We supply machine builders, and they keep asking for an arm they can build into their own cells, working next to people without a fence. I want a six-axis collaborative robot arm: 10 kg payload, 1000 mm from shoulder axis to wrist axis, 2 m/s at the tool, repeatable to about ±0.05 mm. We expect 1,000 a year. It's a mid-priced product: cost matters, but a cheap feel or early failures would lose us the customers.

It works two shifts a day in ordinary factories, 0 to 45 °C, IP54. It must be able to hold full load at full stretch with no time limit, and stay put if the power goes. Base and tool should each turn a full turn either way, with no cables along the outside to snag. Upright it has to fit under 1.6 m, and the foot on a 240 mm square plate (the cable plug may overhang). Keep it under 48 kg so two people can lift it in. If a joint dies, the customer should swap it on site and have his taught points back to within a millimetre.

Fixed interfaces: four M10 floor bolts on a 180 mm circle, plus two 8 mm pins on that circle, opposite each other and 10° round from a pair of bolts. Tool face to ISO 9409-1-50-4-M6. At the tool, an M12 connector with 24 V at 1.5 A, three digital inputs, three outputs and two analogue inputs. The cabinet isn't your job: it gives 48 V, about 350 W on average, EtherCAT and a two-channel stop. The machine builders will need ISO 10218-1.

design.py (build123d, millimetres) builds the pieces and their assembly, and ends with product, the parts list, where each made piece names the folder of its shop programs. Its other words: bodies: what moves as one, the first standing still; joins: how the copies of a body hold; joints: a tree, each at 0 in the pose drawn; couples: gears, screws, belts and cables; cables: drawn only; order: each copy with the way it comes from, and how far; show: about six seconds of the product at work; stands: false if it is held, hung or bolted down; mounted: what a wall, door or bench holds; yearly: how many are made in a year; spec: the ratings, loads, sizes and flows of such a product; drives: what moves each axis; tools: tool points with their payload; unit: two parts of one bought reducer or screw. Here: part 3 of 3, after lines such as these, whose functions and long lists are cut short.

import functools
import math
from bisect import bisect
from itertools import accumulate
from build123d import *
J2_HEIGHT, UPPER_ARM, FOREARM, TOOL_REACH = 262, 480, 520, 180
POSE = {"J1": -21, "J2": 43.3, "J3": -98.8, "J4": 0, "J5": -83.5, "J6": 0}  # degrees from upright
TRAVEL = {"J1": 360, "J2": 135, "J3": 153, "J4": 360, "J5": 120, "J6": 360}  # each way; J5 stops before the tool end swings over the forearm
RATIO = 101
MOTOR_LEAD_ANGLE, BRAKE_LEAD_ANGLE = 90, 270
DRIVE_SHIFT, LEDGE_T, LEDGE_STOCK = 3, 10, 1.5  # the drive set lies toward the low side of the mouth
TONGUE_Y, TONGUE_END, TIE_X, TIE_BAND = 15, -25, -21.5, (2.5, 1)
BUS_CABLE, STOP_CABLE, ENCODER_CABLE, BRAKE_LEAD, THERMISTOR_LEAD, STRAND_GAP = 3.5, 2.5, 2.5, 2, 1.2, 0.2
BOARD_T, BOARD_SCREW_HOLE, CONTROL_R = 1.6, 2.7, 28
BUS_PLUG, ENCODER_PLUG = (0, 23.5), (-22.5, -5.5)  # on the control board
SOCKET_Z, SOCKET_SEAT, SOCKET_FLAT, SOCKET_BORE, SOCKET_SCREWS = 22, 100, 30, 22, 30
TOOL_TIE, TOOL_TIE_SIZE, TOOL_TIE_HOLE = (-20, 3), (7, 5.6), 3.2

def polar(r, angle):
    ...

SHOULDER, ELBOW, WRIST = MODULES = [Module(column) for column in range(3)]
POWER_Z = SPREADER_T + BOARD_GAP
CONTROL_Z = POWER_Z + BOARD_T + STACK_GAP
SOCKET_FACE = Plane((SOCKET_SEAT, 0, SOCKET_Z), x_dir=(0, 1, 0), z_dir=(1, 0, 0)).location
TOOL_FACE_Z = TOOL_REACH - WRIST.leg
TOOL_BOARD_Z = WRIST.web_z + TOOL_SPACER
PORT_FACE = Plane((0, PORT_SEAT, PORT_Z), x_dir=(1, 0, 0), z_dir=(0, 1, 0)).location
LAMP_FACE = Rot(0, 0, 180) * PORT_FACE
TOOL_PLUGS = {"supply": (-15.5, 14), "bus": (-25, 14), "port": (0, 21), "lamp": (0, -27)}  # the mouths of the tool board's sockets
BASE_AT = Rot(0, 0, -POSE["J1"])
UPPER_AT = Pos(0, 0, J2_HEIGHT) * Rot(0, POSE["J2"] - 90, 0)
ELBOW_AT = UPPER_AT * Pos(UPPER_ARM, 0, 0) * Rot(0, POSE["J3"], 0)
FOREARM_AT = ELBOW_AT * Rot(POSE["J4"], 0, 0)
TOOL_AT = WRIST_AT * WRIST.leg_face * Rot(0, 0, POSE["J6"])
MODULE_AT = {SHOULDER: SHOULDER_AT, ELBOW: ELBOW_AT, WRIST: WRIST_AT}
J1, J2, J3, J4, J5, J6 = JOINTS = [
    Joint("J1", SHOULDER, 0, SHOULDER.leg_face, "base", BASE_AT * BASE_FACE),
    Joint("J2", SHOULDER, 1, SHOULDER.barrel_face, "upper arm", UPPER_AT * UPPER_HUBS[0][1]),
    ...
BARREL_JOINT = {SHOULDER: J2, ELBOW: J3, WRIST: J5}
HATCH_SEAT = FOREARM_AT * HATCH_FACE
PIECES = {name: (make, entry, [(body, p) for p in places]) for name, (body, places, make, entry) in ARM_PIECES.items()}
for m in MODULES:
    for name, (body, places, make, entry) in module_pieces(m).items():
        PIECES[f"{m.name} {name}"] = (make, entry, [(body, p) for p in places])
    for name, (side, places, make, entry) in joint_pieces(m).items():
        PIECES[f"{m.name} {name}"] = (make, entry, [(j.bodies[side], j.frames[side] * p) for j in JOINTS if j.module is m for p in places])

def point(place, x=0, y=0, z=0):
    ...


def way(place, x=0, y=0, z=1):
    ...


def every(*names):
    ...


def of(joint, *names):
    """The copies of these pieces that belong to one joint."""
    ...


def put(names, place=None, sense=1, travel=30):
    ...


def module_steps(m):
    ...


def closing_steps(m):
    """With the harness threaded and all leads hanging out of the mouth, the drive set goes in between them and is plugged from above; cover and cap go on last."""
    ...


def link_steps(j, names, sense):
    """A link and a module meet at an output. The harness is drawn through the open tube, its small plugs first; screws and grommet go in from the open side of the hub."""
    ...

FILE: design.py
def order():
    socket = BASE_AT * SOCKET_FACE
    return [*module_steps(SHOULDER), *module_steps(ELBOW), *module_steps(WRIST),
            {"group": "foot", "steps": [put(every("Base")), put(every("Base socket"), socket), put(every("Base socket screw"), socket), *link_steps(J1, ["@Shoulder"], -1),
                                        put(every("Base plate"), BASE_AT, -1), put(every("Base plate screw"), BASE_AT, -1)]},
            put(["@foot"]), *link_steps(J2, every("Upper arm"), 1), *link_steps(J3, ["@Elbow"], -1), *link_steps(J4, every("Forearm"), 1),
            *link_steps(J5, ["@Wrist"], -1), *link_steps(J6, every("Tool body"), 1),
            *[put(every(name), TOOL_AT) for name in ("Tool board spacer", "Tool board", "Tool board screw")], {"put": every("Tool harness tie"), "in_place": "tied"},
            put(every("Tool socket"), TOOL_AT * PORT_FACE), put(every("Tool socket cap"), TOOL_AT * PORT_FACE), put(every("Status light"), TOOL_AT * LAMP_FACE),
            *[put(every(name), TOOL_AT) for name in ("Tool flange dowel", "Tool flange seal", "Tool flange", "Tool flange screw")],
            *(step for m in MODULES for step in closing_steps(m)),
            *[put(every(name), HATCH_SEAT) for name in ("Hatch gasket", "Hatch spacer", "Hatch", "Hatch screw")]]


def joins():
    """Rings, tube and cam can be drawn off to change a brake, seal or gear. The front bearing, between a shoulder and a retaining ring, takes the cam's thrust either way; the rear one's outer ring floats."""
    pairs = [("stator", "motor housing", "glue"), ("thermistor", "stator", "glue"), ("rotor", "motor shaft", "glue"), ("wave generator", "motor shaft", "press"),
             ("motor encoder ring", "motor shaft", "press"), ("output encoder ring", "cable tube", "press"), ("band", "motor housing", "glue"),
             ("front bearing inner ring", "motor shaft", "press"), ("rear bearing inner ring", "motor shaft", "press"),
             ("front bearing outer ring", "motor housing", "glue"), ("shaft seal", "motor housing", "press"), ("gap seal", "band", "press"),
             ("tube bearing outer ring", "encoder cup", "press"), ("cable tube", "crossed-roller output ring", "press"), ("grommet", "cable tube", "press"),
             ("dowel", "crossed-roller output ring", "press"), ("flange dowel", "crossed-roller outer ring", "press")]
    sets = [("header", "power board", "solder"), ("header socket", "control board", "solder"), ("standoff", "heat spreader", "press"), ("thermal pad", "heat spreader", "glue"),
            ("harness tie", "heat spreader", "tie")]
    return [*([copy, *of(j, other), how] for j in JOINTS for name, other, how in pairs for copy in of(j, name)),
            *([copy, f"{m.name} {other}-1", how] for m in MODULES for name, other, how in sets for copy in every(f"{m.name} {name}")),
            ["Tool flange dowel-1", "Tool body-1", "press"], ["Tool harness tie-1", "Tool board-1", "tie"]]


def hinges():
    """The six axes, then the six rotors. The first joint of a module turns the module, the second its link."""
    axes = {J1: [0, 0, 1], J2: [0, 1, 0], J3: [0, 1, 0], J4: way(ELBOW_AT, 1, 0, 0), J5: way(FOREARM_AT, 0, 1, 0), J6: way(TOOL_AT)}
    listed = []
    for j, axis in axes.items():
        on, moves = (j.bodies["housing"], j.link) if j.index else (j.link, j.bodies["housing"])
        listed.append({"name": j.name, "type": "hinge", "on": on, "moves": moves, "at": point(j.frames["housing"], z=j.module.race_z + j.module.race_w / 2), "axis": axis,
                       "range": [round(sense * TRAVEL[j.name] - POSE[j.name], 1) for sense in (-1, 1)]})
    for j, axis in axes.items():
        listed.append({"name": f"{j.name} rotor", "type": "hinge", "on": j.bodies["housing"], "moves": j.bodies["rotor"], "at": point(j.frames["housing"], z=j.module.wall_z), "axis": axis})
    return listed


# ---------------------------------------------------------------- harness
SMALL_PLUG_H, SIGNAL_PLUG_H, BEND = 8, 5.5, 3.1  # plugs in their sockets, and a bend's radius in diameters


def run(body, place, corners, d):
    """Points and directions of a cable along straight legs, with bends of a little over three diameters' radius."""
    corners = [Vector(*c) for c in corners]
    legs = [(b - a).normalized() for a, b in zip(corners, corners[1:])]
    spots = [(corners[0], legs[0])]
    for corner, before, after in zip(corners[1:], legs, legs[1:]):
        lead = BEND * d * math.tan(math.radians(before.get_angle(after)) / 2)
        spots += [(corner - before * lead, before), (corner + after * lead, after)]
    spots.append((corners[-1], legs[-1]))
    return [[body, point(place, *p), way(place, *t)] for k, (p, t) in enumerate(spots) if k == 0 or (p - spots[k - 1][0]).length > 0.5]


def back(through):
    return [[body, p, [-v for v in t]] for body, p, t in reversed(through)]


def cable(d, finish, through):
    return {"d": d, "finish": finish, "through": through}


def strands(wire):
    """Finish, diameter and place across the harness of the power pair, the bus and the stop line."""
    sizes = {"black": wire, "red": wire, "green": BUS_CABLE, "yellow": STOP_CABLE}
    edges = [0, *accumulate(d + STRAND_GAP for d in sizes.values())]
    return {colour: (d, (low + high - edges[-1]) / 2) for (colour, d), low, high in zip(sizes.items(), edges, edges[1:])}


def into_socket(riser, socket, plug_h, d):
    """Up past the power board's rim, over, and straight down through its plug to the contacts; a lead for the control board leans inward on its way."""
    upper = math.hypot(*socket) < CONTROL_R
    face = (CONTROL_Z if upper else POWER_Z) + BOARD_T
    top, contacts = face + plug_h + (1.2 if upper else 1) * BEND * d, (*socket, face + plug_h / 3)
    if upper:
        return [(*riser, POWER_Z + 4), (*(v * (1 - 5 / math.hypot(*riser)) for v in riser), top), (*socket, top), contacts]
    span = Vector(riser) - Vector(socket)
    crest = Vector(socket) + span.normalized() * max(span.length, 2.2 * BEND * d)
    return [(crest.X, crest.Y, top), (*socket, top), contacts]


def on_drive(j, corners, d, side=1):
    """A cable's run in the frame of the drive set; side -1 mirrors it across the X axis."""
    return run(j.bodies["housing"], MODULE_AT[j.module] * j.module.drive, [(x, side * y, z) for x, y, z in corners], d)

def tube_to_board(j, colour, wire):
    """One strand, from a joint's tube to the tie under the heat spreader, and on to its socket. What comes from the base lies at +Y, what goes on at -Y."""
    m, (d, lane) = j.module, strands(wire)[colour]
    level, y = -d / 2 - 0.1, TONGUE_Y + lane
    riser = (-math.sqrt((m.board_r + d / 2 + 0.5) ** 2 - y ** 2), y)
    if j is BARREL_JOINT[m]:
        corners = [(DRIVE_SHIFT, lane, -m.face - m.end - m.ledge_y - 25), (DRIVE_SHIFT, lane, level), (TIE_X + 5.5, y, level)]
    else:
        mouth = m.leg + m.end + DRIVE_SHIFT
        corners = [(mouth + 25, lane, -m.ledge_y), (mouth - 4.5, lane, -m.ledge_y), (mouth - 20.5, y, level)]
    pin = lambda sense: tuple(Vector(m.supply_plug) + Vector(polar(sense * 0.9 * wire, m.supply_angle + 90)))[:2]
    plug_h = m.plug_h if j.index == 0 else WRIST.plug_h
    plug = {"black": (pin(1), plug_h), "red": (pin(-1), plug_h), "green": (BUS_PLUG, SIGNAL_PLUG_H), "yellow": (m.stop_plug, SMALL_PLUG_H)}[colour]
    return on_drive(j, [*corners, (*riser, level - 0.6), *into_socket(riser, *plug, d)], d, 1 - 2 * j.index)


def harness():
    """From the base's socket through every tube to the tool board; the power pair ends at the wrist.

    The strands are loose fine-wire cores and pairs in a slippery braid, with no common jacket, laid untwisted at mid-travel. Nothing grips them in a tube or a link:
    a joint's twist spreads from tie to tie, over 350 mm at J1, 850 through the upper arm, 700 through the forearm, and 280 with the tool end's loop at J6."""
    cables = []
    for colour, (d, lane) in strands(SHOULDER.power_wire).items():
        top = J2_HEIGHT - SHOULDER.leg - SHOULDER.race_z
        base = run("base", BASE_AT, [(SOCKET_SEAT - 10, lane, SOCKET_Z), (0, lane, SOCKET_Z), (0, lane, top)], d)
        cables.append(cable(d, f"{colour} rubber", base + tube_to_board(J1, colour, SHOULDER.power_wire)))
    for colour, (d, lane) in strands(ELBOW.power_wire).items():
        near, far = -SHOULDER.face - SHOULDER.web_z - 12, -ELBOW.face - ELBOW.web_z - 8.5
        arm = [(0, -SHOULDER.face - SHOULDER.race_z, lane), (0, near, lane), (100, near, lane), (UPPER_ARM / 2, (near + far) / 2 + lane, 0),
               (UPPER_ARM - 100, far, -lane), (UPPER_ARM, far, -lane), (UPPER_ARM, -ELBOW.face - ELBOW.race_z, -lane)]
        through = back(tube_to_board(J2, colour, ELBOW.power_wire)) + run("upper arm", UPPER_AT, arm, d) + tube_to_board(J3, colour, ELBOW.power_wire)
        cables.append(cable(d, f"{colour} rubber", through))
    for colour, (d, lane) in strands(WRIST.power_wire).items():
        near, far = ELBOW.leg + ELBOW.web_z + 12, -WRIST.face - WRIST.web_z - 6
        arm = [(ELBOW.leg + ELBOW.race_z, 0, lane), (near, 0, lane), (near + 15, -55, lane), (near + 90, far + 12, lane), (near + 160, far + lane, 0),
               (FOREARM - 90, far, -lane), (FOREARM, far, -lane), (FOREARM, -WRIST.face - WRIST.race_z, -lane)]
        through = back(tube_to_board(J4, colour, WRIST.power_wire)) + run("forearm", FOREARM_AT, arm, d) + tube_to_board(J5, colour, WRIST.power_wire)
        cables.append(cable(d, f"{colour} rubber", through))
    for colour, d, lane, plug in (("green", BUS_CABLE, 1.4, "bus"), ("yellow", STOP_CABLE, -1.9, "supply")):
        high, low, r, x, (mouth_x, mouth_y) = TOOL_BOARD_Z + 11.5, TOOL_BOARD_Z + BOARD_T + 2.2, 24 + lane, TOOL_TIE[0] - lane, TOOL_PLUGS[plug]
        loop = [(0, lane, WRIST.race_z), (0, lane, high), (r, lane, high), (r, -r, high), (x, -r, high), (x, TOOL_TIE[1] - 3, low), (x, TOOL_TIE[1] + 3, low), (mouth_x, mouth_y, low)]
        cables.append(cable(d, f"{colour} rubber", back(tube_to_board(J6, colour, WRIST.power_wire)) + run("tool end", TOOL_AT, loop, d)))
    return cables


def joint_leads(j):
    """Motor, thermistor, brake and encoder of one joint to the drive set; each lead ends in a keyed plug. The leg's lie as the barrel's do, mirrored."""
    m, barrel = j.module, j is BARREL_JOINT[j.module]
    side = 1 if barrel else -1

    def root(x, y, z):
        at = (m.drive.inverse() * (m.barrel_face if barrel else m.leg_face) * Pos(x, y, z)).position
        return at.X, side * at.Y, at.Z

    def lead(d, colour, start, way, riser, socket, plug_h):
        corners = [start, *(way if barrel else [(*riser, start[2])]), *into_socket(riser, socket, plug_h, d)]
        return cable(d, f"{colour} rubber", on_drive(j, corners, d, side))

    def stator_lead(d, colour, r, z, socket, plug_h):
        start, riser = root(*polar(r, MOTOR_LEAD_ANGLE), z), (2 + 7 * min(m.motor_lead, 5), r)
        return lead(d, colour, start, [(*start[:2], root(0, 0, m.plate_end)[2] + m.motor_lead + 1), (*riser, -4)], riser, socket, plug_h)

    brake, encoder = root(*polar(m.brake_r + 1.8, BRAKE_LEAD_ANGLE), m.brake_z - 5.5), root(*m.reader_plug, m.end)
    brake_riser, encoder_riser = polar(m.board_r + 1.6, -60), polar(m.board_r + 2, -33)
    return [stator_lead(m.motor_lead, "orange", m.lead_r + THERMISTOR_LEAD / 2, m.stator_end, m.motor_plug, m.plug_h),
            stator_lead(THERMISTOR_LEAD, "white", m.probe_r, m.probe_z, m.thermistor_plug, SIGNAL_PLUG_H),
            lead(BRAKE_LEAD, "blue", brake, [(*brake[:2], -LEDGE_T - 8), (*brake_riser, -6)], brake_riser, m.brake_plug, SMALL_PLUG_H),
            lead(ENCODER_CABLE, "grey", encoder, [(*encoder[:2], -5.5), (*encoder_riser, -5.5)], encoder_riser, ENCODER_PLUG, SIGNAL_PLUG_H)]


def tool_leads():
    z = TOOL_BOARD_Z + BOARD_T + 2
    leads = [(3.5, PORT_FACE, "port", 0), *((0.8, LAMP_FACE, "lamp", pin - 1.5) for pin in range(4))]  # the light's anode and its three colours
    return [cable(d, "grey rubber", [["tool end", point(TOOL_AT * face, x, 0, -12), way(TOOL_AT * face, z=-1)],
                                     ["tool end", point(TOOL_AT * Pos(*TOOL_PLUGS[plug], z) * Rot(face.orientation), x), way(TOOL_AT * face, z=-1)]])
            for d, face, plug, x in leads]


BODIES = {"base": []}
for name, (_, _, places) in PIECES.items():
    for k, (body, _) in enumerate(places):
        BODIES.setdefault(body, []).append(f"{name}-{k + 1}")

product = {
    "name": "Six-axis collaborative robot arm, 10 kg, 1000 mm",
    "yearly": 1000,
    "pieces": {name: entry for name, (_, entry, _) in PIECES.items()},
    "bodies": BODIES,
    "joins": joins(),
    "joints": hinges(),
    "couples": [{"follows": f"{j.name} rotor", "drive": j.name, "ratio": -RATIO if j.index else RATIO, "between": of(j, "wave generator", "flexspline"), "unit": True} for j in JOINTS],
    "drives": [{"joint": j.name, "by": of(j, "stator", "rotor"), "rated": j.module.torque[0], "peak": j.module.torque[1], "speed": j.module.speed, "brake": True} for j in JOINTS],
    "tools": [{"on": "Tool flange-1", "at": point(TOOL_AT, z=TOOL_FACE_Z), "payload_kg": 10}],
    # Motor rail (red): 350 W typical, limited to 32 A, through two contactors; the cabinet's brake resistor lies on the arm's side of them and holds it under 56 V.
    # 6 mm2 to the shoulder (XT60), then 2.5 mm2 to elbow and wrist, each behind a 15 A fuse on the board that feeds it (XT30, which passes every tube).
    # Stop line (yellow), three cores of 0.25 mm2, each fused at 2 A in the cabinet, from power board to power board; its last length, to the tool board, has logic and return:
    # - logic, 1.2 A, never switched. Each power board makes 12 V, 1 A of it, each control board 5 V and 3.3 V, the tool board 24 V, 1.5 A for the tool, fused at 2 A: a gripper holds through a stop.
    # - stop A, 0.7 A, is the only supply of the brake coils, and closes one high-side switch on each power board.
    # - stop B, 2 mA, closes a second; the two lie in series in the 12 V of the gate drivers.
    # The stop button is on the pendant: the cabinet's safety relay lets the drives ramp down for 0.3 s, then opens A, B and the contactors. The brakes close and the bridges
    # go dead whatever the processors do; a coasting motor makes less than 48 V and feeds nothing back. With A alone, the pendant frees one brake at a time, drives off.
    # Motors (orange): a three-phase bridge each on their module's power board; 40, 26 and 12 A peak at shoulder, elbow and wrist, 29, 17 and 5.5 A without a pause.
    # Thermistors of the windings (white) and of the bridges: the control board's analogue inputs.
    # Brakes (blue): a low-side switch each on the power board, 0.1 A, off in reset. Encoders (grey): the control board's two serial inputs, 5 V 0.15 A.
    # EtherCAT (green): base, three control boards, tool board. Tool socket and status light (grey): the tool board.
    "cables": [*harness(), *(lead for j in JOINTS for lead in joint_leads(j)), *tool_leads()],
    "order": order(),
    "show": [{"move": {"J1": 40, "J2": -65, "J3": 15, "J5": 9}, "seconds": 1.3},
             {"move": {"J2": -85, "J3": 12, "J5": 32, "J6": 90}, "seconds": 0.8},
             {"move": {"J2": -50, "J3": 35, "J5": -26}, "seconds": 0.9},
             {"move": {"J1": -100, "J2": -60, "J3": 50, "J4": 90, "J5": 30, "J6": -180}, "seconds": 1.7},
             {"move": {"J4": -90, "J5": 110, "J6": 190}, "seconds": 2.1},
             {"move": {"J1": 0, "J2": 0, "J3": 0, "J4": 0, "J5": 0, "J6": 0}, "seconds": 1.4}],
    "stands": False,
    "mounted": ["Base-1"],
    "spec": {"grams": 43000, "volts": 48, "watts": 350, "ip": 54, "loads": [{"on": "Tool flange-1", "newtons": 100, "way": [0, 0, -1], "at": point(TOOL_AT, z=TOOL_FACE_Z)}],
             "mates": [["Tool flange-1", "PCD 50"], ["Base-1", "PCD 180"]]},
}
